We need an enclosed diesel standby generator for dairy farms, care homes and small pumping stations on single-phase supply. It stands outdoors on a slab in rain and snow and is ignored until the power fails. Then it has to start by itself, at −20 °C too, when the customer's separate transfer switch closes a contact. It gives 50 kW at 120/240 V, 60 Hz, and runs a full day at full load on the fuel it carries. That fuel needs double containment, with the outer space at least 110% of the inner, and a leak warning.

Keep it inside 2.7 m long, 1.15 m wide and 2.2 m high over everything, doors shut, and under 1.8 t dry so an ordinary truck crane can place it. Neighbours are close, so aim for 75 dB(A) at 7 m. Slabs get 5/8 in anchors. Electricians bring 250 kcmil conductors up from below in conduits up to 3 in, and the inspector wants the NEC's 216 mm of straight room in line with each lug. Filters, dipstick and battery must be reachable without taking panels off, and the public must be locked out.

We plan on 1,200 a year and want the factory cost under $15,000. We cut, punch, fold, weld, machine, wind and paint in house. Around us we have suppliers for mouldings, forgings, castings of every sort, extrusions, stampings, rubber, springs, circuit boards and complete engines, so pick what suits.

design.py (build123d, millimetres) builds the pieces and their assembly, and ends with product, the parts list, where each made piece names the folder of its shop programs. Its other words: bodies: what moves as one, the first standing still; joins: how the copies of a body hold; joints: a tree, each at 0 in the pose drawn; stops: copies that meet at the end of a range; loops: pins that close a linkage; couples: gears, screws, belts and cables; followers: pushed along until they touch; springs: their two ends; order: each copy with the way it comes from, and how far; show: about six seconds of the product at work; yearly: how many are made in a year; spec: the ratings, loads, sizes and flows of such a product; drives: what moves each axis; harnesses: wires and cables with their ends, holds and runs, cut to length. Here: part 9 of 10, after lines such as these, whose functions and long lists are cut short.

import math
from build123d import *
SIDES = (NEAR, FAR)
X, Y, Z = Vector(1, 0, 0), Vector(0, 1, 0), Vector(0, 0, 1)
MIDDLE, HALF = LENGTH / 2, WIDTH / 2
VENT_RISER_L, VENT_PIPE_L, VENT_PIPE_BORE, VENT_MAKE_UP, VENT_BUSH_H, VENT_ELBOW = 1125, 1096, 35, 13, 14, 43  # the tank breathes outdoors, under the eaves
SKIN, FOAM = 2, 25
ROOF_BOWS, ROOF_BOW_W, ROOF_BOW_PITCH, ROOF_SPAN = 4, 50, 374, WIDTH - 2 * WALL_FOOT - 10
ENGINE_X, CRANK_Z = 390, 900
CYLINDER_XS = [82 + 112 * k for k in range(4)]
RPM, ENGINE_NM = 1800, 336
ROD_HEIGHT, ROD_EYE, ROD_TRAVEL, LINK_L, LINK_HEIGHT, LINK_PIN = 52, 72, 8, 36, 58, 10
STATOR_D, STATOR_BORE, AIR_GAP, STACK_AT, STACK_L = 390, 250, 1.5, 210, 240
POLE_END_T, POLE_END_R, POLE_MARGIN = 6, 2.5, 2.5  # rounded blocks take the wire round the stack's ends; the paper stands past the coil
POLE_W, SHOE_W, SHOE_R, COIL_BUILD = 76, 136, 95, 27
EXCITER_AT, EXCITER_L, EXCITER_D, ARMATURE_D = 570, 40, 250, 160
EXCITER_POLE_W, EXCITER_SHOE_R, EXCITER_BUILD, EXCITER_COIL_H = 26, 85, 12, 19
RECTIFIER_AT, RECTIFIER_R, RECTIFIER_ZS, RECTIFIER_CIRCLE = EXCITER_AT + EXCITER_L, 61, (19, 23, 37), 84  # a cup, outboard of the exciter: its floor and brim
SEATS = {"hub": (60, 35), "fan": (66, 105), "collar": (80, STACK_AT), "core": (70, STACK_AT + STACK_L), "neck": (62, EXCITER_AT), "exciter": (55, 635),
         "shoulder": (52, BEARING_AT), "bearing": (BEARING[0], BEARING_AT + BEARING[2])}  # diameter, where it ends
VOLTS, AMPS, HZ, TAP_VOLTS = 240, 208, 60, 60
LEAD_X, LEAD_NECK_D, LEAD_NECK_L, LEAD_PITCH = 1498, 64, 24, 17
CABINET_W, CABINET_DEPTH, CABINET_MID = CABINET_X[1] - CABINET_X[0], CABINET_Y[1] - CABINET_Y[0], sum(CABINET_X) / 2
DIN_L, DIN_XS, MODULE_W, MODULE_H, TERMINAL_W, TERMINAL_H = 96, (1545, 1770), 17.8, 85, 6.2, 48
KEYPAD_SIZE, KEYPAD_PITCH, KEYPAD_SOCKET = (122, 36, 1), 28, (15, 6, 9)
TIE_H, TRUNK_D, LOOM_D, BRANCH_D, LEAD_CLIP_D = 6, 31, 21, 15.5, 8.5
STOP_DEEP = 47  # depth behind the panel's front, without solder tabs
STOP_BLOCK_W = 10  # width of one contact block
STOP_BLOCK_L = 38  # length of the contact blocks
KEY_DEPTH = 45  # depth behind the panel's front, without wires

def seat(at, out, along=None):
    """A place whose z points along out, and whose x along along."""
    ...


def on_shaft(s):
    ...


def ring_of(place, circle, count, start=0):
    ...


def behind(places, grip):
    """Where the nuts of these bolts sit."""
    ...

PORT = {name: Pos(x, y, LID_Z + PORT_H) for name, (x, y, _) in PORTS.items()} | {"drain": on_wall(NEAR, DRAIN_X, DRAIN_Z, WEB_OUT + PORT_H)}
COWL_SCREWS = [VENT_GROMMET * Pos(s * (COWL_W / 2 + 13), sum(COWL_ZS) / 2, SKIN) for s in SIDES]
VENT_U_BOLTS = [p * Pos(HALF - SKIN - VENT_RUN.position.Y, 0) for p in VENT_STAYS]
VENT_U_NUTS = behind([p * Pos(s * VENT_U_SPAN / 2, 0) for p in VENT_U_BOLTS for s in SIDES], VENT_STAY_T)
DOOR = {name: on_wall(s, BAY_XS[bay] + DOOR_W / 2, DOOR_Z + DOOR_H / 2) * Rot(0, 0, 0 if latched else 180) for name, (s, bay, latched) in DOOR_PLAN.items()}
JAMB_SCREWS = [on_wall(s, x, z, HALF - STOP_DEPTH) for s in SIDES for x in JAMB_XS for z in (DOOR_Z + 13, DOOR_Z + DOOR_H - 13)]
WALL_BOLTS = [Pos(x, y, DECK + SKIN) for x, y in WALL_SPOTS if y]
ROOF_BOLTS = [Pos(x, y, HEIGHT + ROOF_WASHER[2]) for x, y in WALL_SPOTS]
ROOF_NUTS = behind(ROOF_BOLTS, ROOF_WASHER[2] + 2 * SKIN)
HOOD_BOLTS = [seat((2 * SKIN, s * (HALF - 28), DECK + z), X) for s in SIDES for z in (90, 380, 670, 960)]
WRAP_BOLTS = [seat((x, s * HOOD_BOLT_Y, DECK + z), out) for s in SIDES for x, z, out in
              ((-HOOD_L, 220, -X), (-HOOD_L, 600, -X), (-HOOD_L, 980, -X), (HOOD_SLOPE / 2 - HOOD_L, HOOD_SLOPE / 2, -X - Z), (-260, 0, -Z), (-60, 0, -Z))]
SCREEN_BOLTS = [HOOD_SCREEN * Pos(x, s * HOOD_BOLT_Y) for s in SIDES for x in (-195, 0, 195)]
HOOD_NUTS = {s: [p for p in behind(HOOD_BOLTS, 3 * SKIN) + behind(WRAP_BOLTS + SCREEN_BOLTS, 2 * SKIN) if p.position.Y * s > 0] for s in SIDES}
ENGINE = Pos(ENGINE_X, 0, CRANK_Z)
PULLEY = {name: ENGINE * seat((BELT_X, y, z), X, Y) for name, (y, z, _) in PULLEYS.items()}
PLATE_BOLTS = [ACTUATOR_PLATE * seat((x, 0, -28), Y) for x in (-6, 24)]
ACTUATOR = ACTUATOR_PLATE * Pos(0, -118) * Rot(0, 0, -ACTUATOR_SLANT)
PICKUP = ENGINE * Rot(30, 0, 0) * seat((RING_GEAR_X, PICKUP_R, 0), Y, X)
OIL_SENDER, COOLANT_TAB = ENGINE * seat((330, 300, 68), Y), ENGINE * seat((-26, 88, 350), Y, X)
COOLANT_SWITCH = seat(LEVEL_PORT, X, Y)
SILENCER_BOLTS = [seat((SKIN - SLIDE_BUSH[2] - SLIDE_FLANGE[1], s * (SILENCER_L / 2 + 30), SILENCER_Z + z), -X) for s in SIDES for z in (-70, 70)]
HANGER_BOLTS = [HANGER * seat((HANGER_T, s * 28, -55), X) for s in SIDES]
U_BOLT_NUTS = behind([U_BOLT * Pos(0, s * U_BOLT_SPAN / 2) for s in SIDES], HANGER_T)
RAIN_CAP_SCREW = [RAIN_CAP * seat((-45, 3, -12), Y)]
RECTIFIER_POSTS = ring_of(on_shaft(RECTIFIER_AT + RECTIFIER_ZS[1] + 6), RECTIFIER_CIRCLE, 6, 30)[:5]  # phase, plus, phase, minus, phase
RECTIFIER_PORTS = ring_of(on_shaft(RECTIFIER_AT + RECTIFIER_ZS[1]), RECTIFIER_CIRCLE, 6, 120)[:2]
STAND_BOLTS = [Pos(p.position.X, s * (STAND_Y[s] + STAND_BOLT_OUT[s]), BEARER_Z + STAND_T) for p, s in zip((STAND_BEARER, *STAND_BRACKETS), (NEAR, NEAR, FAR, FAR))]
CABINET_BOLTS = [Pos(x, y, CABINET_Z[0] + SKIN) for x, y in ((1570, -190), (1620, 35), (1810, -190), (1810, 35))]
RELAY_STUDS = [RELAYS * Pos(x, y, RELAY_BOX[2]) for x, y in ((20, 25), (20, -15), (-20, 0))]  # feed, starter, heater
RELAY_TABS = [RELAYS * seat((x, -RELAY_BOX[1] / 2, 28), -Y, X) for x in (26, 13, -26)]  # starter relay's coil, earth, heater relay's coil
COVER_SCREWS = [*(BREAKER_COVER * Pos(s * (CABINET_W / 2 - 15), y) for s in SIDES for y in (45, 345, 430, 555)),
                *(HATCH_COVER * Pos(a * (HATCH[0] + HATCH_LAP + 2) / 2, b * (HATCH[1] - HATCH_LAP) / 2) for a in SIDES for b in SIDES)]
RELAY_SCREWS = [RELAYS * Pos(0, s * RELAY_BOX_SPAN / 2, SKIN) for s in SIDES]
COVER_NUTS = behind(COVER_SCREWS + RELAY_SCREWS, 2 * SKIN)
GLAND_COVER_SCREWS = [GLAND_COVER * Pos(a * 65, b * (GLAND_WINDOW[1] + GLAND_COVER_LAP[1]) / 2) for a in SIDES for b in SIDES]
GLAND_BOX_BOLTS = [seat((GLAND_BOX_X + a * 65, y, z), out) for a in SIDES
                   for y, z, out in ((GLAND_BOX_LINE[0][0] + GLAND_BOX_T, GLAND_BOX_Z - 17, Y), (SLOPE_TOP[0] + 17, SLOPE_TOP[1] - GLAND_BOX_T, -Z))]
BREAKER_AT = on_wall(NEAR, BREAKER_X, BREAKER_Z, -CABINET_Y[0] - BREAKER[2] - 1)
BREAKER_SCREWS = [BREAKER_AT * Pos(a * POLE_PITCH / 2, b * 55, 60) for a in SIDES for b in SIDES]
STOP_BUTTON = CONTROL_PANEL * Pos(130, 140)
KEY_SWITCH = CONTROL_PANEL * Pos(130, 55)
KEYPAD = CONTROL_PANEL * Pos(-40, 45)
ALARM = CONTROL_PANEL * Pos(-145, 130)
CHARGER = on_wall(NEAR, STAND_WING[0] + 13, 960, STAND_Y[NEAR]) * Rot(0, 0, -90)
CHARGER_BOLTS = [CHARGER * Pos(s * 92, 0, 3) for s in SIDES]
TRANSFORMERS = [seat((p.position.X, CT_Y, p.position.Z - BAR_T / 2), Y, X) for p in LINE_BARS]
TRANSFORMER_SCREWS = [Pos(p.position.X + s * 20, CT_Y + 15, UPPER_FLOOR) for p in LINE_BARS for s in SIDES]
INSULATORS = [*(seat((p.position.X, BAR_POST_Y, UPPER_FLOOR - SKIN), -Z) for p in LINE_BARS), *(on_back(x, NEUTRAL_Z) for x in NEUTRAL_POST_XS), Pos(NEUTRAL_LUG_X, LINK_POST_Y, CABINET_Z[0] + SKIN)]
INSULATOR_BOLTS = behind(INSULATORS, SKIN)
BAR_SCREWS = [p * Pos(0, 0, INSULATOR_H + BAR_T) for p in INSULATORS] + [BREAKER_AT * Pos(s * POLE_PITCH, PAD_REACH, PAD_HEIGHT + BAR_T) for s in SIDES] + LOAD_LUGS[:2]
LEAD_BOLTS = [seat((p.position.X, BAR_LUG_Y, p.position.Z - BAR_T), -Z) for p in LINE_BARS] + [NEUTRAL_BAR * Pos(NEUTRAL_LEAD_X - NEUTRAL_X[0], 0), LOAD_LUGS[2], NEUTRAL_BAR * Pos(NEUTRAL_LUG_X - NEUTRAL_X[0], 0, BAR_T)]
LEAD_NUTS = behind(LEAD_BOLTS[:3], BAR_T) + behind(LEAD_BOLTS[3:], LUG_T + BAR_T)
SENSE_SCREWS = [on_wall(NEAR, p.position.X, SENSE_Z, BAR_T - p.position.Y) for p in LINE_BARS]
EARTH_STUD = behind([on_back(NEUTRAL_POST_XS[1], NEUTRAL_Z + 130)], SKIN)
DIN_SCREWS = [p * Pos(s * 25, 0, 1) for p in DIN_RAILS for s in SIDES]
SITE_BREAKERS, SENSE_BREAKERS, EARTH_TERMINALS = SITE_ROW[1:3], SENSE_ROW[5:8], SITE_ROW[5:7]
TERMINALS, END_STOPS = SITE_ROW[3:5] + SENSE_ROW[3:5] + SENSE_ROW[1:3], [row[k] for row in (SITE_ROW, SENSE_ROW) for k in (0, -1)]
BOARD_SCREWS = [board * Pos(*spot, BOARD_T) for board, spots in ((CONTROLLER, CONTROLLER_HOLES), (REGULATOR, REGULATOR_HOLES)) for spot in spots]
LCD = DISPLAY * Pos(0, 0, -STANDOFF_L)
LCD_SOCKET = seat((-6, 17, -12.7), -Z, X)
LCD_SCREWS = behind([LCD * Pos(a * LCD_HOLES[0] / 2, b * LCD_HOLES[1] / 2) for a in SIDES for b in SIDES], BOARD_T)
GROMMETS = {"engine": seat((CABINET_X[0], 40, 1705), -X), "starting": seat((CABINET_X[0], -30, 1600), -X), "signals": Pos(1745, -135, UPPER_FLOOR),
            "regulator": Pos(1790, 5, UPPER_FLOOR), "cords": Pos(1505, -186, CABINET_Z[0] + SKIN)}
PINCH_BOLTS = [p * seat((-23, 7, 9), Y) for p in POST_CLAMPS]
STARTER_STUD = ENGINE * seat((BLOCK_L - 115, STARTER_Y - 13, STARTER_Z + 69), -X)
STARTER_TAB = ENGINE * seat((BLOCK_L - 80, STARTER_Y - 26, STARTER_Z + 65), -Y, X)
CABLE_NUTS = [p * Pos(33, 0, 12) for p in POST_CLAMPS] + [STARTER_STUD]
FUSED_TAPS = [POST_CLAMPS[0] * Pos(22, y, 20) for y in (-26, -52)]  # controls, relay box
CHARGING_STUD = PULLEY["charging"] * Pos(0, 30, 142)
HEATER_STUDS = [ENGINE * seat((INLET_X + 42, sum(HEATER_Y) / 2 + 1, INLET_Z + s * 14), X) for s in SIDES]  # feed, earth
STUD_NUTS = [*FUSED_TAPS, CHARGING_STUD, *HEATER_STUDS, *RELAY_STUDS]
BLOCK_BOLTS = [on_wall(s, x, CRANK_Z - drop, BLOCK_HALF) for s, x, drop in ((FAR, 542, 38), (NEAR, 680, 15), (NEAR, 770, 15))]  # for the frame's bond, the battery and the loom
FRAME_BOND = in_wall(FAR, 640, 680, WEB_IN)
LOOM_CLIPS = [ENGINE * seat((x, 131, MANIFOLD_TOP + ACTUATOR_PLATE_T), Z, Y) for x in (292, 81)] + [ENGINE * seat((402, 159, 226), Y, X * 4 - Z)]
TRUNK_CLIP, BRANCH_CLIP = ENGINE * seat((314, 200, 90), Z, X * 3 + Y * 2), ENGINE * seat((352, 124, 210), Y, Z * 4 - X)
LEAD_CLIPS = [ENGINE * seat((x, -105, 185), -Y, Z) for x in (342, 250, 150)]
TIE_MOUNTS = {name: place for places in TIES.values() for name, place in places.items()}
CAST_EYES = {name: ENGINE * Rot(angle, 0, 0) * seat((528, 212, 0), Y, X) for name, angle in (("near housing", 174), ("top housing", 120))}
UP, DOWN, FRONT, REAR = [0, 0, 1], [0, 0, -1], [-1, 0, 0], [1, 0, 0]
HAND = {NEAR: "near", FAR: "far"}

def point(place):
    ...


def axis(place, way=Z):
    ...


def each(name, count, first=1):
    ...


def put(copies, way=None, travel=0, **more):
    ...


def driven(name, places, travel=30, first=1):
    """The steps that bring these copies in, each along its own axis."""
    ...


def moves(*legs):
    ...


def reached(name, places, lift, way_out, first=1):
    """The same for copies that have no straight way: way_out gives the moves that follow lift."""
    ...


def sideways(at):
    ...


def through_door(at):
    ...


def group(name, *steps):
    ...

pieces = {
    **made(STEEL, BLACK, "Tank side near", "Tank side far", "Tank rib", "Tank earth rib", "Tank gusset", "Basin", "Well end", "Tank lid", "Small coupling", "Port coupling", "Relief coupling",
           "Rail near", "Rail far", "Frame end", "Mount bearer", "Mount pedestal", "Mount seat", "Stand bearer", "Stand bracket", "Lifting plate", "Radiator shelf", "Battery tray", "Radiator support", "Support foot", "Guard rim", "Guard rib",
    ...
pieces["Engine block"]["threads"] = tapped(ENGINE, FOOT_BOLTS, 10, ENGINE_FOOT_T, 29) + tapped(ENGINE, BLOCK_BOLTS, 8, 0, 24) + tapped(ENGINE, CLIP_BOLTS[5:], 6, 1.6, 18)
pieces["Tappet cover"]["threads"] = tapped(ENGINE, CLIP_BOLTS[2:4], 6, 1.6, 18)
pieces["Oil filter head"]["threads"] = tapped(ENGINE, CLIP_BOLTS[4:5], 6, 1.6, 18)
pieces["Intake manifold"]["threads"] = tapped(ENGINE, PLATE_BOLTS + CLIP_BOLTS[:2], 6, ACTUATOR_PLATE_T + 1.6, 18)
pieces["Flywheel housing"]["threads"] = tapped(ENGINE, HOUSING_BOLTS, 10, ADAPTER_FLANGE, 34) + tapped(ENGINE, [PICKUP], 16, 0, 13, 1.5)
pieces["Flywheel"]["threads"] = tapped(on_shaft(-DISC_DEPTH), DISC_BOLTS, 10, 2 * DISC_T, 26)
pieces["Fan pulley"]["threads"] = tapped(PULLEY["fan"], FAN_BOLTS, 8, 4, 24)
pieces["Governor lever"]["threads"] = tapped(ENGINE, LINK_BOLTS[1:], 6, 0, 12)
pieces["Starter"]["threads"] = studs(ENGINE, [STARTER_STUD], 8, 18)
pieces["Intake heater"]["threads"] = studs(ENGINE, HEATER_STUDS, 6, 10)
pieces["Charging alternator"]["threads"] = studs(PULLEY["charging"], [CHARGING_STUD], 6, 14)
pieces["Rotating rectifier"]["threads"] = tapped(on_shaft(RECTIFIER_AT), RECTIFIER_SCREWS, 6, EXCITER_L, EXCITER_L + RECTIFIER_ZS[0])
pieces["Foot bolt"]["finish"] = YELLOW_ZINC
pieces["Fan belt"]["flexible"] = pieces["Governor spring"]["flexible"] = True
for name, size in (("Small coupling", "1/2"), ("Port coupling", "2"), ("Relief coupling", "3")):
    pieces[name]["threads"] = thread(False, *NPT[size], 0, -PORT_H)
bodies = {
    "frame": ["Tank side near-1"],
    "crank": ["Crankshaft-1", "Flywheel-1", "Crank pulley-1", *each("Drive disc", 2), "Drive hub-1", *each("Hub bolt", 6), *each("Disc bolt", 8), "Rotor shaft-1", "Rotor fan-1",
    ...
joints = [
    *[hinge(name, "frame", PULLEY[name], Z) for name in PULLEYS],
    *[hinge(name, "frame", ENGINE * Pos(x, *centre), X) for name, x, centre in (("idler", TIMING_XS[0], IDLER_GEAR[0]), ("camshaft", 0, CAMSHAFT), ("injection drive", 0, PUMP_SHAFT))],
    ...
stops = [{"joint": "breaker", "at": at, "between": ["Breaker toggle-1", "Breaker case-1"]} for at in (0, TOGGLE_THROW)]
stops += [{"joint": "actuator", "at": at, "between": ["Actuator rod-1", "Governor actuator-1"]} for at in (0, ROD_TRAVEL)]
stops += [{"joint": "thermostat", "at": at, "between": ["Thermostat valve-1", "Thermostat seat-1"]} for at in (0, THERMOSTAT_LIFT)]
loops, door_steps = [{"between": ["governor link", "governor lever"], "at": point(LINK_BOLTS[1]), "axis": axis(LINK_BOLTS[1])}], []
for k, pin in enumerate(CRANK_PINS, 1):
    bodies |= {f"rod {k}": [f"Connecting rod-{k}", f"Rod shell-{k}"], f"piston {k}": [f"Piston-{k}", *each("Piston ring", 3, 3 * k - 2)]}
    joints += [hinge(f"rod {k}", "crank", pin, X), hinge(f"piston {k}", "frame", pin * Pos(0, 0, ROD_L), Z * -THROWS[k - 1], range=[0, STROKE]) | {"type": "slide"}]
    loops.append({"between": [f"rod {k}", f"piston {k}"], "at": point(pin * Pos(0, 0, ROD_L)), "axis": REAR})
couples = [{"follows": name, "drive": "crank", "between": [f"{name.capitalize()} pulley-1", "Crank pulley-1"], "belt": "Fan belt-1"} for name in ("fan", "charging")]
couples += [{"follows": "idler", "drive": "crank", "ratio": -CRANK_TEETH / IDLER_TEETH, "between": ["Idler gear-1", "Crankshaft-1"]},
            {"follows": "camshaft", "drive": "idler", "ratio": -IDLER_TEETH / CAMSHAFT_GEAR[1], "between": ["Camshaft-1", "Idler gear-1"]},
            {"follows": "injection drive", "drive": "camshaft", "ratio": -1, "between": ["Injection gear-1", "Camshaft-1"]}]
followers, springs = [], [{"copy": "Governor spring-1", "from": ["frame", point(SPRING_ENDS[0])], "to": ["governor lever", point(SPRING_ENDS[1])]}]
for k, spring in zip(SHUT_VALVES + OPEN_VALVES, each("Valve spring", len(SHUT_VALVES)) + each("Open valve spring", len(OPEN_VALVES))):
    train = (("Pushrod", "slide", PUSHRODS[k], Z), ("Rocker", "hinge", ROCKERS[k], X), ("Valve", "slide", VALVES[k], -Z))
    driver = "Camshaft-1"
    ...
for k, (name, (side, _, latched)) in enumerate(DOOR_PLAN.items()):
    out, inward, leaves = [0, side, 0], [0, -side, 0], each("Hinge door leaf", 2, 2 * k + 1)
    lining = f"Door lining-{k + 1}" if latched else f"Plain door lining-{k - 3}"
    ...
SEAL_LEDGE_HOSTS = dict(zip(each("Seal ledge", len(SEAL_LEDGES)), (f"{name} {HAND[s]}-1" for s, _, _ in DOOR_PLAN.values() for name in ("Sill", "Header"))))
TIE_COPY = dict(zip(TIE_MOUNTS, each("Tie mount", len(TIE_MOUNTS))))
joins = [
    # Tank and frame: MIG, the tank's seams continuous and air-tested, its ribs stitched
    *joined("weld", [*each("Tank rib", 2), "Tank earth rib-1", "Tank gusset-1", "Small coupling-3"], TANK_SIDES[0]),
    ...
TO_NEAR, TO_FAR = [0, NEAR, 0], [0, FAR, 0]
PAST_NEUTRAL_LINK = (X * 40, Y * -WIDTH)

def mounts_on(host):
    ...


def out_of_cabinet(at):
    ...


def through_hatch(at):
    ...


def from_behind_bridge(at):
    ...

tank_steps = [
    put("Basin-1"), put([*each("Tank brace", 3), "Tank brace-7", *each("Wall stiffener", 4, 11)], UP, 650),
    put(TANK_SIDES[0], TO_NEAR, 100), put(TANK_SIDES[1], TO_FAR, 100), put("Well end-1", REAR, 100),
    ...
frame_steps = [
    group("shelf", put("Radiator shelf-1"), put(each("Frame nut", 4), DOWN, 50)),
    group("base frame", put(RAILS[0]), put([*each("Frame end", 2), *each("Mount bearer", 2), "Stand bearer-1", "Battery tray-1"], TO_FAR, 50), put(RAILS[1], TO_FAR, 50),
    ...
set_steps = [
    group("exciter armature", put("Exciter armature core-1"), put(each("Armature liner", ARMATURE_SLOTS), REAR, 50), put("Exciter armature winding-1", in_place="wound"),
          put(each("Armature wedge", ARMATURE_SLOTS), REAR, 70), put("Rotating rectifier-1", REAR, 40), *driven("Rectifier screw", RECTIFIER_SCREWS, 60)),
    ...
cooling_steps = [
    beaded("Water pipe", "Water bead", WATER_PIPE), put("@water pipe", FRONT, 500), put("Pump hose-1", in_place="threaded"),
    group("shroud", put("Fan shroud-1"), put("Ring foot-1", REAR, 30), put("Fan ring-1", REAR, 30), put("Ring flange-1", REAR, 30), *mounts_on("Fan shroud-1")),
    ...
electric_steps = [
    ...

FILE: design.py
    put("@stand", UP, 500), *driven("Stand bolt", STAND_BOLTS), put("Battery charger-1", TO_NEAR, 60), *driven("Stand screw", CHARGER_BOLTS, first=len(GLAND_BOX_BOLTS) + 1),
    group("cabinet", put("Cabinet shell-1"), put("Cabinet deck-1", UP, 240), *mounts_on("Cabinet shell-1"), *mounts_on("Cabinet deck-1"), put("Breaker bridge-1", DOWN, 320), *mounts_on("Breaker bridge-1"),
          put(each("Rail bracket", 2), TO_NEAR, 120), put("Cabinet top-1", UP, 40), put("Cabinet floor-1", DOWN, 40), put(each("Standoff", 10), TO_FAR, 20),
          *reached("Cover nut", COVER_NUTS, 5, lambda at: [X * (CABINET_MID - at.X), Y * -60] if at.Y < BREAKER_AT.position.Y else through_hatch(at)),
          *driven("Grommet", list(GROMMETS.values())), put("Lead grommet-1", DOWN, 30),
          *driven("Earth stud", EARTH_STUD), *reached("Earth nut", behind(EARTH_STUD, SKIN), 30, from_behind_bridge),
          *reached("Insulator", INSULATORS, 25, out_of_cabinet), *driven("Insulator bolt", INSULATOR_BOLTS),
          put(each("Current transformer", 2), path=moves(Z * -22, Y * -200)), *reached("Cabinet screw", TRANSFORMER_SCREWS, 30, out_of_cabinet),
          put("Neutral bar-1", TO_NEAR, 320), put("Neutral link-1", TO_NEAR, 320), put(["Breaker case-1", "Breaker pads-1", "Breaker toggle-1"], TO_NEAR, 120), *driven("Breaker screw", BREAKER_SCREWS, 100),
          put(each("Line bar", 2), TO_NEAR, 240), put(each("Load lug", 3), TO_NEAR, 320),
          *reached("Bar screw", BAR_SCREWS[:2], 30, through_hatch), *driven("Bar screw", BAR_SCREWS[2:4], first=3), put("Bar screw-5", path=moves(Z * 20, *PAST_NEUTRAL_LINK)), *driven("Bar screw", BAR_SCREWS[5:], first=6),
          put(each("DIN rail", 2), TO_NEAR, 120), *driven("Cabinet screw", DIN_SCREWS, 120, len(TRANSFORMER_SCREWS) + 1),
          *[put(copy, TO_NEAR, 120) for name, count in (("Site breaker", 2), ("Regulator breaker", 3), ("Terminal", 6), ("Earth terminal", 2), ("End stop", 4)) for copy in each(name, count)],
          put(["Controller board-1", "Regulator board-1"], path=moves(Y * -20, X * -25, Y * -300)), *reached("Board screw", BOARD_SCREWS, 50, out_of_cabinet)),
    put("Lead boot-1", UP, 40), put("@cabinet", UP, 50), *reached("Cabinet bolt", CABINET_BOLTS, 37, out_of_cabinet),
    *reached("Lead bolt", LEAD_BOLTS[:2], 30, through_hatch), *driven("Lead bolt", LEAD_BOLTS[2:4], first=3), put("Lead bolt-5", path=moves(Y * -35, *PAST_NEUTRAL_LINK)),
    *reached("Lead nut", LEAD_NUTS, 24, through_hatch),
    *driven("Sense screw", SENSE_SCREWS, 80), put("Relay box-1", FRONT, 30), *driven("Relay screw", RELAY_SCREWS),
    put(["Plus clamp-1", "Minus clamp-1"], UP, 30), *driven("Pinch bolt", PINCH_BOLTS), *driven("Cable nut", CABLE_NUTS), *reached("Stud nut", STUD_NUTS, 15, sideways),
    *driven("Ground bolt", BLOCK_BOLTS), *driven("Frame bond bolt", [FRAME_BOND]), put("Plus boot-1", UP, 40),
    group("control panel", put("Control panel-1"), *mounts_on("Control panel-1"), put(each("Standoff", 4, 11), TO_NEAR, 20), put("Display window-1", TO_NEAR, 20),
          put(["Display board-1", "Display bezel-1", "Display screen-1"], TO_FAR, 30), *driven("Board screw", LCD_SCREWS, first=11),
          put(["Stop button body-1", "Stop button head-1"], TO_NEAR, 30), put("Stop button nut-1", TO_FAR, 20), put("Stop button contacts-1", TO_FAR, 20),
          put("Keypad-1", TO_NEAR, 20), put("Alarm buzzer-1", TO_NEAR, 60), put("Alarm nut-1", TO_FAR, 60),
          put(["Key switch head-1", "Key switch lock-1"], TO_NEAR, 30), put("Key switch nut-1", TO_FAR, 20), put("Key switch contacts-1", TO_FAR, 20)),
    put("Hatch cover-1", TO_FAR, 30), put("Breaker cover-1", TO_NEAR, 50), put("@control panel", TO_NEAR, 80),
    put("Gland box cover-1", TO_NEAR, 30), *driven("Cover screw", COVER_SCREWS + GLAND_COVER_SCREWS),
]
enclosure_steps = [
    group("front wall", put("Front wall-1"), put("Duct seal-1", REAR, 60)), put("@front wall", FRONT, 120),
    group("silencer baffles", put("Transfer tube-1"), put("Ported baffle-1", TO_NEAR, 50), put("Silencer baffle-1", TO_FAR, 50)),
    group("silencer", put("Silencer shell-1"), put("@silencer baffles", TO_FAR, 520), put("Silencer inlet-1", REAR, 40), put("Tailpipe-1", UP, 120),
          put("Silencer end-1", TO_NEAR, 30), put("Silencer end-2", TO_FAR, 30)),
    put("@silencer", FRONT, 100), *driven("Slide bush", SILENCER_BOLTS), *driven("Exhaust bolt", SILENCER_BOLTS), *driven("Exhaust nut", behind(SILENCER_BOLTS, 0)), put("Exhaust clamp-4", in_place="opened"),
    put("Exhaust stay-1", DOWN, 60), *driven("Exhaust bolt", HANGER_BOLTS, first=len(SILENCER_BOLTS) + 1), *driven("Exhaust nut", behind(HANGER_BOLTS, 0), first=len(SILENCER_BOLTS) + 1),
    put("Pipe saddle-1", path=moves(X * 40, Z * -40, Y * HALF)), put("U bolt-1", UP, 100), *driven("Exhaust nut", U_BOLT_NUTS, first=len(SILENCER_BOLTS + HANGER_BOLTS) + 1),
    put(["Exhaust lagging-1", "Silencer lagging-1"], in_place="tied"), put("Bellows lagging-1", in_place="tied"),
    *[group(f"{HAND[s]} {name.lower()}", put(f"{name} {HAND[s]}-1"), put([c for c, host in SEAL_LEDGE_HOSTS.items() if host == f"{name} {HAND[s]}-1"], [0, s, 0], 30))
      for s in SIDES for name in ("Sill", "Header")],
    put("@near sill", UP, 50), put("@far sill", UP, 50), put("End wall-1", REAR, 120),
    put("Vent riser-1", UP, 30), put("Vent elbow-1", UP, 30), put("Vent grommet-1", REAR, 30), put("Vent pipe-1", REAR, VENT_PIPE_L + 10), put("Tank vent-1", REAR, 30),
    put("Vent cowl-1", REAR, 30), *driven("Wrap screw", COWL_SCREWS, first=len(WRAP_BOLTS) + 1), *reached("Vent nut", behind(COWL_SCREWS, 2 * SKIN), 15, lambda at: [Z * -50, X * -120, Y * HALF], len(VENT_U_NUTS) + 1),
    group("near panel", put("Side panel near-1"), put("Panel lining-1", TO_FAR, 60)),
    group("far panel", put("Side panel far-1"), put("Latch strike-3", TO_NEAR, 40), put("Panel lining-2", TO_NEAR, 60)),
    group("near post", put("Post near-1"), put("Latch strike-1", TO_FAR, 20), put("Post lining-1", TO_FAR, 40)),
    group("far post", put("Post far-1"), put("Post lining-2", TO_NEAR, 40)),
    group("near mullion", put("Mullion-1"), put("Latch strike-2", TO_FAR, 30)),
    group("far mullion", put("Mullion-2"), put("Latch strike-4", TO_NEAR, 30)),
    *[put(f"@{HAND[s]} {name}", [0, s, 0], 80) for s in SIDES for name in ("panel", "post", "mullion")],
    *reached("Wall bolt", WALL_BOLTS, 30, through_door), put("@near header", UP, 120),
    group("far header with stays", put("@far header"), put(each("Vent stay", 2), TO_NEAR, 60)), put("@far header with stays", UP, 120),
    *reached("Vent U bolt", VENT_U_BOLTS, 70, through_door), *driven("Vent nut", VENT_U_NUTS),
    *driven("Jamb screw", JAMB_SCREWS), *reached("Jamb nut", behind(JAMB_SCREWS, 2 * SKIN), 12, through_door),
    *[step for k, s in enumerate(SIDES) for step in (
        group(f"{HAND[s]} hood side", put(f"Hood side {HAND[s]}-1"), *driven("Hood nut", HOOD_NUTS[s], 10, 13 * k + 1), put(f"Hood side lining-{k + 1}", [0, -s, 0], 60)),
        put(f"@{HAND[s]} hood side", [0, s, 0], 80))],
    *reached("Hood bolt", HOOD_BOLTS, 20, through_door),
    group("hood wrap", put("Hood wrap-1"), put("Hood lining-1", REAR, 50)), put("@hood wrap", FRONT, 480), *driven("Wrap screw", WRAP_BOLTS),
    group("hood screen", put("Hood screen-1"), put(each("Screen rib", 2), DOWN, 20)),
    put("@hood screen", UP, 60), *driven("Hood bolt", SCREEN_BOLTS, first=len(HOOD_BOLTS) + 1), put(["Rain cap collar-1", "Rain cap flap-1"], UP, 40),
    *driven("Rain cap screw", RAIN_CAP_SCREW), *driven("Rain cap nut", behind(RAIN_CAP_SCREW, 0)),
    group("roof", put("Roof-1"), put(each("Roof bow", ROOF_BOWS), DOWN, 50), put(each("Roof lining", ROOF_BOWS + 1), DOWN, 50)),
    put("@roof", UP, 60), *driven("Roof washer", ROOF_BOLTS), *driven("Wall bolt", ROOF_BOLTS, first=len(WALL_BOLTS) + 1), *reached("Roof nut", ROOF_NUTS, 40, through_door),
    *driven("Door seal", list(DOOR.values()), 40),
]


# ---------------------------------------------------------------- wiring

def end(on, by, place, out=None, row=None, **more):
    """Where wires end; they leave along the place's z, or along out."""
    return {"on": on, "by": by, "at": point(place), "out": moves(out.normalized())[0] if out else axis(place), "row": list(row) if row else axis(place, X), **more}


def ring(on, size, place, out):
    return end(on, f"ring M{size}", place, out, axis(place))


def inline(by, place, way, mate):
    """One half of a plug pair that hangs in the wiring."""
    return {"by": by, "at": point(place), "out": axis(place, way), "row": axis(place, X), "mates": mate}


def port(board, ref, out):
    return {"board": f"{board} board-1", "ref": ref, "out": list(out)}


def mouth(on, place, side, height=MODULE_H):
    """The upper (1) or lower (-1) clamp of a device on a DIN rail."""
    return end(on, "ferrule", place * Pos(0, side * height / 2, 26), Z * side)


def fork(at, along):
    return {"at": list(at), "along": moves(along.normalized())[0]}


def tied(bundle, *names):
    places = TIE_MOUNTS | CAST_EYES
    return {n: {"tie": TIE_COPY.get(n, "Flywheel housing-1"), "at": point(places[n] * Pos(0, 0, TIE_H + bundle / 2)), "along": axis(places[n], X)} for n in names}


def clipped(clip, place, bore):
    return {"by": clip, "at": point(place * Pos(0, 0, bore / 2 + 2)), "along": axis(place, Y)}


def run(*via, cover=None):
    return {"via": [list(v) if isinstance(v, tuple) else v for v in via], **({"cover": cover} if cover else {})}


def lead(name, after, start, finish, way, wire, amps=0, holds=None, cover=None):
    """A single wire."""
    return {"name": name, "after": after, "ends": {"a": start, "b": finish}, "holds": holds or {}, "runs": [run("a", *way, "b", cover=cover)], "wires": [[name, "a.1", "b.1", wire, amps]]}


def in_series(name, count, wire, amps):
    return [[f"{name} {k}", f"coil {k}.2", f"coil {k + 1}.1", wire, amps] for k in range(1, count)]


def on_overhang(dx, y):
    return end("Stator winding-1", "lead", Pos(LEAD_X + dx, y, CRANK_Z + 170.6 + dx * 8 / 60))


def on_exciter(pole, r):
    return end(f"Exciter field coil-{pole + 1}", "lead", on_shaft(EXCITER_AT - POLE_END_T - EXCITER_BUILD) * Rot(0, 0, 45 * pole) * seat((r, 0, 0), -Z, Y), pitch=12)


def on_pole(pole):
    return end(f"Field coil-{pole + 1}", "lead", on_shaft(STACK_AT + STACK_L + COIL_BUILD + POLE_END_T) * Rot(0, 0, 90 * pole) * seat((74, 0, 0), Z, -Y), pitch=8)


def stator_lead(name, a, b, lug, length, *way):
    dx, y = a * LEAD_PITCH / 2, b * LEAD_PITCH / 2
    return lead(name, "Sense screw-2", on_overhang(dx, y), lug, [length, (LEAD_X + dx, y, 1120), (LEAD_X + dx, y, 1185), *way], "70 mm2 silicone black", AMPS,
                tied(16, *[hold for hold in way if hold in TIE_MOUNTS]))


def banded(on, s, angle, r, along=Z):
    """Glass tape, varnished, on the rotor."""
    place = on_shaft(s) * Rot(0, 0, angle) * Pos(r, 0)
    return {"by": "tape", "on": on, "at": point(place), "along": axis(place, along)}


def site_cord(k, unit, amps, place, holds, way):
    """A three-core cord from one of the site's circuits on the left rail."""
    cores = (("L", "1", "brown", amps, 60 + 8 * k), ("N", "2", "blue", amps, 97), ("PE", "3", EARTH, 0, 108 + 6 * k))  # net, core, colour, amps, stripped length
    return {"name": f"{unit} cord", "after": "Sense screw-2",
            "ends": {"L": mouth(f"Site breaker-{k + 1}", SITE_BREAKERS[k], -1), "N": mouth(f"Terminal-{k + 1}", TERMINALS[k], -1, TERMINAL_H),
                     "PE": mouth(f"Earth terminal-{k + 1}", EARTH_TERMINALS[k], -1, TERMINAL_H),
                     "strip": {"by": "strip", **fork((1490 + 8 * k, -180 - 12 * k, 1292), X + Z)}, "unit": end(f"{unit}-1", "lead", place)},
            "holds": holds | {"cords": {"tie": TIE_COPY["cords"], **fork(point(TIE_MOUNTS["cords"] * Pos(0, 8 * k - 4, TIE_H + 4)), Z)}},
            "runs": [*[run(net, length, "strip") for net, *_, length in cores], run("strip", 70 + 6 * k, "cords", *way, "unit")],
            "wires": [[net, f"{net}.1", f"strip.{core}", f"1.5 mm2 {colour}", load] for net, core, colour, load, _ in cores],
            "cables": [{"kind": "3x1.5 cable", "from": "strip", "to": "unit", "cores": [[net, core, core, colour, load] for net, core, colour, load, _ in cores]}]}


EARTH = "green-yellow"
HEATER_AMPS = 50  # the intake grid, 600 W, for 20 s before cranking
MAIN_FIELD, EXCITER_FIELD = "2.5 mm2 silicone", "0.75 mm2 silicone"
ON_NECK = SEATS["neck"][0] / 2 + 2.2
ACTUATOR_PLUG, SENDER_PLUG = ENGINE * Pos(280, 200, 392), ENGINE * seat((302, 372, 26), X + Z)

# Generator circuits
power_wiring = [
    stator_lead("T1", -1, -1, ring("Lead bolt-1", 8, LEAD_BOLTS[0], -X), 250, "T1 1", 91, "T1 2", 235, (1490, -30, 1485)),
    stator_lead("T2", 1, -1, ring("Lead bolt-3", 8, LEAD_BOLTS[2], -X), 270, (1550, 8, 1245)),
    stator_lead("T3", 1, 1, ring("Lead nut-3", 8, LEAD_NUTS[2], -X), 270, (1550, 32, 1245)),
    stator_lead("T4", -1, 1, ring("Lead bolt-2", 8, LEAD_BOLTS[1], Y - X), 250, "T4 1", 91, "T4 2", 330, (1495, 18, 1490), (1610, 20, 1516)),
    lead("Neutral bond", "Sense screw-2", ring("Bar screw-4", 8, BAR_SCREWS[3], Z), ring("Earth nut-1", 8, behind(EARTH_STUD, SKIN)[0], -Z), [123], f"35 mm2 flex {EARTH}"),
    lead("Cabinet bond", "Sense screw-2", ring("Earth stud-1", 8, EARTH_STUD[0], -Z), ring("Stand bolt-4", 8, STAND_BOLTS[3], Y - X),
         [455, (1785, 130, 1240), (1700, 260, 1195), "stand", 445, (1630, 360, 790)], f"35 mm2 flex {EARTH}", holds=tied(10, "stand")),
    *[lead(f"L{k + 1} meter feed", "Sense screw-2", ring(f"Sense screw-{k + 1}", 5, SENSE_SCREWS[k], X), mouth(f"Regulator breaker-{k + 2}", SENSE_BREAKERS[k + 1], 1), way, "2.5 mm2 silicone brown",
           holds=tied(4, *[name for name in way if name in TIE_MOUNTS]))
      for k, way in enumerate(([124, (1660, -174, 1476), (1695, -160, 1466), "bridge", 110, (1770, -175, 1462)], [150, (1780, -190, 1482)]))],
    {"name": "Meter leads", "after": "Sense screw-2",
     "ends": {"l1": mouth("Regulator breaker-2", SENSE_BREAKERS[1], -1), "l2": mouth("Regulator breaker-3", SENSE_BREAKERS[2], -1), "volts in": port("Controller", "J6", X)},
     "holds": tied(5, "sense", "volts") | {"pair": fork((1820, -195, 1305), X)},
     "runs": [run("l1", 53, "pair"), run("l2", 37, "pair"),
              run("pair", 105, "sense", 455, (1835, -130, 1490), (1790, -15, 1530), (1785, -2, 1570), (1725, 40, 1610), "volts", 70, "volts in", cover="twisted")],
     "wires": [["S1", "l1.1", "volts in.1", "1 mm2 brown"], ["S2", "l2.1", "volts in.2", "1 mm2 black"]]},
    lead("Stator tap", "Sense screw-2", on_overhang(-20, 0), mouth("Regulator breaker-1", SENSE_BREAKERS[0], -1),
         [235, (LEAD_X - 21, 0, 1120), (LEAD_X - 22, 0, 1185), "neck", 180, (1470, -110, 1335), "behind bridge 1", 152, "behind bridge 2", 200, (1755, -128, 1305), (1765, -165, 1280)],
         "2.5 mm2 silicone orange", 2.5, tied(5, "neck", "behind bridge 1", "behind bridge 2"), "sleeve"),

    {"name": "Excitation", "after": "Sense screw-2",
     "ends": {"start": on_exciter(2, 101), "finish": on_exciter(1, 101),
              "tap": mouth("Regulator breaker-1", SENSE_BREAKERS[0], 1), "bar": ring("Bar screw-3", 8, BAR_SCREWS[2], Z),
              "in": port("Regulator", "J1", -Z), "out": port("Regulator", "J2", -Z)},
     "holds": tied(5, "field 1", "field 2", "field 3", "field 4", "neutral") | {"tails": fork((1545, 5, 1035), Z)},
     "runs": [run("start", 46, "tails"), run("finish", 110, "tails"),
              run("tails", 345, (1535, 0, 1072), (LEAD_X + 21, 0, 1095), (LEAD_X + 21, 0, 1185), (1535, 45, 1210), "field 1", 130, "field 2", 92, "field 3", 145, "field 4", cover="sleeve"),
              run("bar", 105, "neutral", 95, "field 3"), run("tap", 325, (1768, -150, 1478), (1785, 20, 1455), "field 4"),
              run("field 4", 175, (1786, 11, 1570), "in"), run("field 4", 175, (1796, 9, 1570), "out")],
     "wires": [["S1", "tap.1", "in.1", "1 mm2 orange", 2.5], ["S2", "bar.1", "in.2", "1 mm2 blue", 2.5],
               ["F+", "out.1", "start.1", f"{EXCITER_FIELD} red", 2], ["F-", "out.2", "finish.1", f"{EXCITER_FIELD} black", 2]]},
    {"name": "Exciter links", "after": "End shield-1", "ends": {f"coil {k}": on_exciter((k + 1) % 8, 94) for k in range(1, 9)},
     "runs": [run(f"coil {k}", 95, f"coil {k + 1}") for k in range(1, 8)], "wires": in_series("Exciter link", 8, f"{EXCITER_FIELD} white", 2)},
    *[lead(f"Exciter phase {k + 1}", "Rectifier screw-2", end("Exciter armature winding-1", "lead", place), end("Rotating rectifier-1", "solder", RECTIFIER_POSTS[2 * k]),
           [14, "brim", 54, point(place * Pos(-11, 0, 35))], "1.5 mm2 silicone white", 16, {"brim": banded("Rotating rectifier-1", RECTIFIER_AT + 30, 30 + 120 * k, RECTIFIER_R + 2)})
      for k, place in enumerate(ring_of(on_shaft(RECTIFIER_AT + 16), 2 * (RECTIFIER_R + 2), 3, 30))],
    {"name": "Main field", "after": "@exciter armature",
     "ends": {**{f"coil {k}": on_pole((2 - k) % 4) for k in range(1, 5)},
              "plus": end("Rotating rectifier-1", "solder", RECTIFIER_POSTS[1]), "minus": end("Rotating rectifier-1", "solder", RECTIFIER_POSTS[3])},
     "holds": {**{f"link {k}": banded("Rotor shaft-1", 508, 135 - 90 * k, ON_NECK, Y) for k in range(1, 4)},
               **{f"{name} band": banded("Rotor shaft-1", 535, angle, ON_NECK) for name, angle in (("plus", 120), ("minus", 180))}},
     "runs": [*[run(name, length, *(point(place * Pos(0, 0, z)) for z in (16, 0, -RECTIFIER_ZS[1] - EXCITER_L)), f"{name} band", 78, f"coil {k}")
                for name, length, place, k in zip(("plus", "minus"), (165, 145), RECTIFIER_PORTS, (1, 4))],
              *[run(f"coil {k}", 72, f"link {k}", 72, f"coil {k + 1}") for k in range(1, 4)]],
     "wires": [["Field +", "plus.1", "coil 1.1", f"{MAIN_FIELD} red", 20], ["Field -", "coil 4.2", "minus.1", f"{MAIN_FIELD} black", 20], *in_series("Pole link", 4, f"{MAIN_FIELD} white", 20)]},
]

# Battery, cabinet and site circuits
control_wiring = [
    lead("Battery plus", "Frame bond bolt-1", ring("Plus clamp-1", 8, CABLE_NUTS[0], Y - X), ring("Starter-1", 8, STARTER_STUD, -Y), [325, (795, -280, 910), (770, -275, 1030)], "50 mm2 flex red", 35),
    lead("Battery minus", "Frame bond bolt-1", ring("Minus clamp-1", 8, CABLE_NUTS[1], Y), ring("Ground bolt-2", 8, BLOCK_BOLTS[1], Z - X), [255, (635, -250, 880), (630, -180, 935)], "50 mm2 flex black", 35),
    {"name": "Starting loom", "after": "Frame bond bolt-1",
     "ends": {"board": port("Controller", "J1", -Z), "tap": ring("Plus clamp-1", 6, FUSED_TAPS[0], Y), "ground": ring("Ground bolt-3", 8, BLOCK_BOLTS[2], X),
              "heavy tap": ring("Plus clamp-1", 6, FUSED_TAPS[1], Y), "feed": ring("Relay box-1", 6, RELAY_STUDS[0], -Y), "relay": ring("Relay box-1", 6, RELAY_STUDS[1], -Y),
              "coil": end("Relay box-1", "spade 6.3", RELAY_TABS[0] * Pos(0, 0, 4)), "coil earth": end("Relay box-1", "spade 6.3", RELAY_TABS[1] * Pos(0, 0, 4)),
              "solenoid": end("Starter-1", "spade 6.3", STARTER_TAB * Pos(0, 0, 4)), "stud": ring("Starter-1", 8, STARTER_STUD, Z),
              "output": ring("Charging alternator-1", 6, CHARGING_STUD, Y), "lamp": end("Charging alternator-1", "spade 6.3", PULLEY["charging"] * Pos(0, -30, 146)),
              "charger": end("Battery charger-1", "lead", CHARGER * seat((-75, -20, 25), -X, Y)),
              "level": end("Level gauge-1", "lead", PORT["gauge"] * Pos(0, 0, 36)), "leak": end("Leak switch-1", "lead", PORT["leak"] * Pos(0, 0, 34))},
     "holds": tied(18, "near wall 1") | tied(22, "near wall 2", "near barrel 1", "near barrel 2", "near housing") | tied(10, "near barrel down", "near rail 1", "near rail 2")
              | {"entry": fork((1470, -30, 1600), X), "coils": fork((1415, -105, 1325), Y), "battery": fork(point(CAST_EYES["near housing"] * Pos(-40, 0, TIE_H + 11)), X), "starter": fork((825, -245, 1045), Z),
                 "over stud": fork((768, -160, 1115), Y)}
              | {f"block {k}": clipped(f"Lead clip-{k}", p, LEAD_CLIP_D) for k, p in enumerate(LEAD_CLIPS, 1)},
     "runs": [run("board", 160, (1550, 10, 1598), "entry"),
              run("entry", 265, (1420, -35, 1598), (1405, -110, 1545), "near wall 1", 260, "near wall 2", cover="conduit 13"),
              run("near wall 2", 335, (1418, -215, 1010), "near barrel 1", 96, "near barrel 2", 348, (1150, -240, 932), (1000, -244, 926), "near housing", 40, "battery", cover="conduit 17"),
              run("near wall 1", 145, (1422, -135, 1360), "coils", 45, "coil"), run("coils", 55, "coil earth"),
              run("feed", 315, (1393, -185, 1380), "near wall 2"), run("relay", 265, (1393, -170, 1350), "near wall 2"), run("battery", 215, (835, -245, 900), (900, -270, 872), "heavy tap"),
              run("near wall 2", 310, (1470, -308, 1110), "charger", cover="sleeve"), run("near wall 2", 325, "near barrel down", 305, (1475, -310, 770), "near rail 1", cover="conduit 7"),
              run("near rail 1", 150, (1470, -360, 730), "leak"), run("near rail 1", 137, "near rail 2", 145, (1220, -350, 730), "level", cover="conduit 7"),
              run("battery", 150, (850, -255, 905), "tap"), run("battery", 140, "ground"), run("battery", 145, "starter", cover="sleeve"), run("starter", 49, "solenoid"),
              run("starter", 148, (810, -225, 1105), "over stud"), run("stud", 45, "over stud", 80, "block 1", 93, "block 2", 101, "block 3", 130, (495, -125, 1085), "output"), run("block 3", 135, "lamp")],
     "wires": [["BAT", "board.1", "tap.1", "2.5 mm2 red", 5], ["GND", "board.2", "ground.1", "2.5 mm2 black", 4.5], ["EXCITE", "board.3", "lamp.1", "0.75 mm2 blue", 0.1],
               ["START", "board.4", "coil.1", "1.5 mm2 white", 0.3], ["GND", "coil earth.1", "ground.1", "1.5 mm2 black", 0.6],
               ["Relay feed", "heavy tap.1", "feed.1", "16 mm2 flex red", HEATER_AMPS], ["Solenoid", "relay.1", "solenoid.1", "6 mm2 white", 12],
               ["LEVEL", "board.5", "level.1", "0.75 mm2 violet"], ["GND", "board.6", "level.2", "0.75 mm2 black"],
               ["LEAK", "board.7", "leak.1", "0.75 mm2 grey"], ["GND", "board.8", "leak.2", "0.75 mm2 black"],
               ["BAT", "charger.1", "tap.1", "2.5 mm2 red", 10], ["GND", "charger.2", "ground.1", "2.5 mm2 black", 10], ["Battery plus", "output.1", "stud.1", "10 mm2 red", 35]]},
    {"name": "Signal loom", "after": "Sense screw-2",
     "ends": {"board": port("Controller", "J3", -Z), **{f"ct {k}": end(f"Current transformer-{k}", "lead", p * seat((20, -30, 0), -Z, X)) for k, p in enumerate(TRANSFORMERS, 1)},
              **{f"remote {k}": mouth(f"Terminal-{k + 2}", TERMINALS[k + 1], 1, TERMINAL_H) for k in (1, 2)}},
     "holds": tied(7, "signals") | tied(5, "transformer") | {"deck": fork((1745, -137, 1555), Z), "pair": fork((1750, -192, 1450), Z)},
     "runs": [run("remote 1", 43, "pair"), run("remote 2", 43, "pair", 130, "deck"), run("ct 1", 80, "transformer", 105, (1735, -165, 1535), "deck", cover="twisted"),
              run("ct 2", 80, (1735, -160, 1535), "deck", cover="twisted"), run("deck", 150, (1735, -120, 1600), "signals", 140, (1670, 35, 1595), "board", cover="spiral")],
     "wires": [*[wire for k in (1, 2) for wire in ([f"CT{k}", f"ct {k}.1", f"board.{2 * k - 1}", "1 mm2 white", 4.2], ["MID", f"ct {k}.2", f"board.{2 * k}", "1 mm2 black", 4.2])],
               ["REMOTE", "remote 1.1", "board.5", "0.75 mm2 orange"], ["GND", "remote 2.1", "board.6", "0.75 mm2 black"]]},
    {"name": "Panel loom", "after": "Key switch contacts-1",
     "ends": {"board": port("Controller", "J4", -Z), "bus": port("Controller", "J5", -Y), "display": end("Display board-1", "JST XH 4", LCD * LCD_SOCKET),
              "keys": port("Controller", "J9", -Y), "keypad": end("Keypad-1", "JST XH 5", KEYPAD * seat((0, 0, -KEYPAD_SOCKET[2]), -Z, X)),
              "alarm": end("Alarm buzzer-1", "ferrule", ALARM * seat((0, 0, -50), -Z, X), pitch=10),
              **{f"stop {name}": end("Stop button contacts-1", "ferrule", STOP_BUTTON * Pos(-STOP_BLOCK_W / 2, s * STOP_BLOCK_L / 2, 8 - STOP_DEEP), Z * s) for name, s in (("in", 1), ("out", -1))},
              **{f"key {name}": end("Key switch contacts-1", "ferrule", KEY_SWITCH * Pos(0, s * 20, 8 - KEY_DEPTH), Z * s, pitch=20) for name, s in (("in", 1), ("out", -1))},
              **{f"outside {k}": mouth(f"Terminal-{k + 4}", TERMINALS[k + 3], 1, TERMINAL_H) for k in (1, 2)}},
     "holds": tied(8, "panel", "switches") | tied(5, "under display") | {"pair": fork((1735, -195, 1450), Z)},
     "runs": [run("board", 130, (1625, 35, 1595), "panel"), run("bus", 120, "panel"), run("panel", 270, (1600, -130, 1590), (1640, -205, 1645), "switches", cover="spiral"),
              run("panel", 230, (1575, -130, 1590), "under display", 120, (1590, -180, 1680), "display", cover="sleeve"),
              run("keys", 145, "panel"), run("panel", 200, "keypad", cover="sleeve"), run("panel", 240, (1560, -100, 1620), "alarm", cover="sleeve"),
              run("switches", 140, (1740, -195, 1735), "stop in"), run("switches", 90, "stop out"), run("switches", 95, "key in"), run("switches", 135, (1740, -195, 1590), "key out"),
              run("panel", 365, (1640, -120, 1590), (1725, -132, 1598), (1738, -130, 1560), (1735, -150, 1500), "pair", cover="sleeve"), run("pair", 42, "outside 1"), run("pair", 42, "outside 2")],
     "wires": [["+12V", "board.1", "stop in.1", "1.5 mm2 red", 4.2], ["RUN", "stop out.1", "outside 1.1", "1.5 mm2 orange", 4.2], ["RUN", "outside 2.1", "board.2", "1.5 mm2 orange", 4.2],
               ["AUTO", "board.3", "key in.1", "0.5 mm2 blue"], ["MANUAL", "board.4", "key in.2", "0.5 mm2 white"],
               ["GND", "board.5", "key out.1", "0.5 mm2 black"], ["GND", "board.6", "key out.2", "0.5 mm2 black"],
               *[[net, f"keys.{k}", f"keypad.{k}", f"AWG24 {colour}"] for k, (net, colour) in enumerate((("GND", "black"), ("UP", "white"), ("DOWN", "grey"), ("ENTER", "blue"), ("ACK", "violet")), 1)],
               ["HORN_PLUS", "keys.6", "alarm.1", "AWG22 red", 0.02], ["HORN", "keys.7", "alarm.2", "AWG22 brown", 0.02],
               *[[net, f"bus.{k}", f"display.{k}", f"AWG24 {colour}", 0.05] for k, (net, colour) in enumerate((("GND", "black"), ("+5V", "red"), ("SDA", "green"), ("SCL", "yellow")), 1)]]},
    lead("Stop link", "Sense screw-2", *[mouth(f"Terminal-{k + 1}", TERMINALS[k], -1, TERMINAL_H) for k in (4, 5)], [80, (1737, -197, 1312)], "1.5 mm2 flex orange", 4.2),  # the site's outside stop button takes its place
    {"name": "Regulator link", "after": "Sense screw-2", "ends": {"controller": port("Controller", "J8", -Y), "regulator": port("Regulator", "J3", -Y)},
     "runs": [run("controller", 165, "regulator", cover="twisted")],
     "wires": [["BOOST", "controller.1", "regulator.1", "AWG22 red", 0.4], ["GND>MINUS", "controller.2", "regulator.2", "AWG22 black", 0.4], ["RAISE", "controller.3", "regulator.3", "AWG22 yellow", 0.01]]},
    site_cord(0, "Block heater", 8, ENGINE * seat((CYLINDER_XS[1] + 13, -138, 225), X, Z), tied(7, "top barrel 1", "top barrel 2", "top barrel 3", "top housing"),
              [265, (1500, -182, 1172), (1470, -140, 1100), "top barrel 1", 91, "top barrel 2", 91, "top barrel 3", 320, (1152, -118, 1104), (1005, -118, 1104), "top housing", 340, (800, -135, 1122)]),
    site_cord(1, "Battery charger", 2, CHARGER * seat((-75, 25, 25), -X, Y), {}, [417, (1505, -192, 1172), (1495, -298, 1125), (1525, -386, 1115)]),
]

# The engine's loom, in corrugated conduit up its far side and along the intake manifold
engine_wiring = [
    {"name": "Engine loom", "after": "Frame bond bolt-1",
     "ends": {"board": port("Controller", "J2", -X), "oil": inline("bullet", SENDER_PLUG, -Z, "OIL.b"),
              "coolant": end("Thermostat housing-1", "flag", COOLANT_TAB * Pos(0, 0, 5), Z), "speed": end("Speed pickup-1", "Deutsch 2", PICKUP * Pos(0, 0, 50)),
              "relay": ring("Relay box-1", 6, RELAY_STUDS[2], -Z), "coil": end("Relay box-1", "spade 6.3", RELAY_TABS[2] * Pos(0, 0, 4)),
              "heater": ring("Intake heater-1", 6, HEATER_STUDS[0], Y + Z), "actuator": inline("Deutsch 2", ACTUATOR_PLUG, Z, "Actuator lead.plug"),
              "water in": port("Controller", "J10", -Y), "water": end("Coolant level switch-1", "lead", COOLANT_SWITCH * Pos(0, 0, 20))},
     "holds": tied(TRUNK_D, *[name for name in TIE_MOUNTS if name.startswith("far")]) | tied(5, "shroud 1", "shroud 2")
              | {f"clip {k}": clipped(f"Loom clip-{k}", p, LOOM_D) for k, p in enumerate(LOOM_CLIPS, 1)}
              | {"trunk": clipped("Trunk clip-1", TRUNK_CLIP, TRUNK_D), "branch": clipped("Branch clip-1", BRANCH_CLIP, BRANCH_D),
                 "entry": fork((1462, 42, 1705), X), "sender": fork((659, 360, 885), Z * 3 - Y),
                 "inlet": fork(point(LOOM_CLIPS[0] * Pos(0, 38, LOOM_D / 2 + 2)), X), "front": fork(point(LOOM_CLIPS[1] * Pos(0, 51, LOOM_D / 2 + 2)), X)},
     "runs": [run("board", 63, "entry"), run("entry", 236, (1382, 40, 1660), (1400, 40, 1600), "far wall 1", cover="conduit 15"),
              run("far wall 2", 145, (1415, 0, 1320), "coil"), run("relay", 200, "far wall 3"),
              run("far wall 1", 146, "far wall 2", 146, "far wall 3", 405, (1441, 135, 1085), "far barrel", 350, (1415, 265, 790), (1370, 375, 745), "far rail 1",
                  *[step for k in range(2, 6) for step in (126, f"far rail {k}")], 240, (680, 380, 770), "sender", 242, (637, 328, 955), (640, 295, 988), (660, 250, 1008), "trunk", cover="conduit 23"),
              run("trunk", 181, (735, 165, 1015), (778, 165, 1060), "clip 3", 290, (805, 180, 1235), (765, 150, 1298), "clip 1", 38, "inlet", 176, "clip 2", 51, "front", cover="conduit 15"),
              run("far rail 4", 705, (760, 345, 740), (685, 335, 800), (675, 325, 870), (662, 290, 922), (658, 258, 955), (668, 205, 975), (678, 165, 1025), (690, 140, 1070), "branch",
                  400, (800, 135, 1098), (850, 132, 1098), (900, 150, 1105), (920, 290, 1100), "speed", cover="conduit 11"),
              run("sender", 43, "oil"), run("inlet", 120, (635, 170, 1340), "actuator", cover="sleeve"), run("inlet", 185, (618, 175, 1320), (608, 228, 1295), "heater"), run("front", 95, "coolant"),
              run("water in", 150, "entry"), run("front", 310, (330, 175, 1390), (250, 190, 1410), "shroud 2", 131, "shroud 1", 150, "water", cover="sleeve")],
     "wires": [["OIL", "board.1", "oil.1", "0.75 mm2 yellow"], ["COOLANT", "board.2", "coolant.1", "0.75 mm2 green"],
               ["ACT", "board.5", "actuator.2", "1.5 mm2 blue", 4], ["RUN", "board.6", "actuator.1", "1.5 mm2 orange", 4],
               ["WATER", "water in.1", "water.1", "AWG22 violet"], ["GND", "water in.2", "water.2", "AWG22 black"],
               ["HEAT", "board.7", "coil.1", "1.5 mm2 brown", 0.3], ["Heater feed", "relay.1", "heater.1", "16 mm2 flex black", HEATER_AMPS]],
     "cables": [{"kind": "2x0.5 screened twisted pair cable", "from": "board", "to": "speed", "cores": [["SPEED", "3", "1", "white", 0.01], ["GND", "4", "2", "black", 0.01]]}]},  # screen to GND at the board
    lead("OIL", "Frame bond bolt-1", ring("Oil pressure sender-1", 4, OIL_SENDER * Pos(0, 0, 56), -Z), inline("bullet", SENDER_PLUG, Z, "Engine loom.oil"), [34], "0.75 mm2 yellow"),
    {"name": "Actuator lead", "after": "Frame bond bolt-1",
     "ends": {"coil": end("Governor actuator-1", "lead", ACTUATOR * seat((-16, 22, ROD_HEIGHT + 20), -X, Y)), "plug": inline("Deutsch 2", ACTUATOR_PLUG, -Z, "Engine loom.actuator")},
     "runs": [run("coil", 90, "plug", cover="sleeve")], "wires": [["RUN", "plug.1", "coil.1", "1 mm2 black", 4], ["ACT", "plug.2", "coil.2", "1 mm2 black", 4]]},
    lead("Heater earth", "Frame bond bolt-1", ring("Intake heater-1", 6, HEATER_STUDS[1], Z), ring("Plate bolt-1", 6, PLATE_BOLTS[0], Y), [145, (625, 205, 1335)], "16 mm2 flex black", HEATER_AMPS),
    lead("Frame bond", "Frame bond bolt-1", ring("Ground bolt-1", 8, BLOCK_BOLTS[0], -Z), ring("Frame bond bolt-1", 8, FRAME_BOND, Z - Y),
         [335, (560, 195, 805), (612, 262, 780), (640, 340, 745)], f"35 mm2 flex {EARTH}", cover="conduit 13"),
]
harnesses = power_wiring + control_wiring + engine_wiring

# Supplies
# 120/240 V 60 Hz 208 A: stator winding, four leads of 70 mm2, line bars, breaker 250 A, load lugs over the cable well; neutral bonded to the frame
# excitation: 60 V tap, breaker 4 A, regulator, 35 V 2 A to the exciter field; exciter armature, rotating rectifier, main field 50 V 20 A
# the controller flashes the exciter field with 0.4 A from the battery until the volts are up, and trims the regulator by the 240 V that it meters
# 12 V: battery 74 Ah; starter 2.5 kW on 50 mm2; charging alternator 35 A on 10 mm2; controller, fuse 15 A, feeds governor actuator 4 A through the stop button
# relay box, fuse 60 A, 16 mm2: starter solenoid 45 A to pull in and 12 A to hold (fuse 30 A, 6 mm2), intake heater 50 A (16 mm2); its coils are fed through the stop button
# inputs: volts, amps, oil pressure, coolant temperature and level, speed, fuel level, leak switch, key switch, keypad, two-wire start, outside stop button
# alarms, fuse 1 A: buzzer with lamp on the panel; a dry contact for the site, which opens on a fault or a dead controller
# 120 V from the site: battery charger 2 A, block heater 8 A
product = {
    "name": "Enclosed 50 kW diesel standby generator",
    "yearly": 1200,
    "pieces": pieces,
    "bodies": bodies,
    "joins": joins,
    "joints": joints,
    "stops": stops,
    "loops": loops,
    "couples": couples,
    "followers": followers,
    "drives": [{"joint": "crank", "by": ["Engine block-1", "Crankshaft-1"], "rated": ENGINE_NM, "peak": 370, "speed": RPM * 6, "brake": False},
               {"joint": "actuator", "by": ["Governor actuator-1", "Actuator rod-1"], "rated": 35, "peak": 60, "speed": 250, "brake": False}],
    "springs": springs,
    "harnesses": harnesses,
    "order": tank_steps + frame_steps + set_steps + cooling_steps + electric_steps + enclosure_steps + door_steps,
    "show": [{"move": {f"{name} latch": 90 for name in ("engine door", "alternator door", "far engine door")}, "seconds": 0.6},
             {"move": {"engine door": 125, "alternator door": 100, "far engine door": 110}, "seconds": 1.2},
             {"move": {"cabinet door": 120}, "seconds": 0.8},
             {"move": {"key switch": 45, "actuator": 6}, "seconds": 0.3},
             {"move": {"crank": 180, "rain cap": 70}, "seconds": 0.6},
             {"move": {"crank": 1440, "turbo": 3600}, "seconds": 3, "steady": True}],
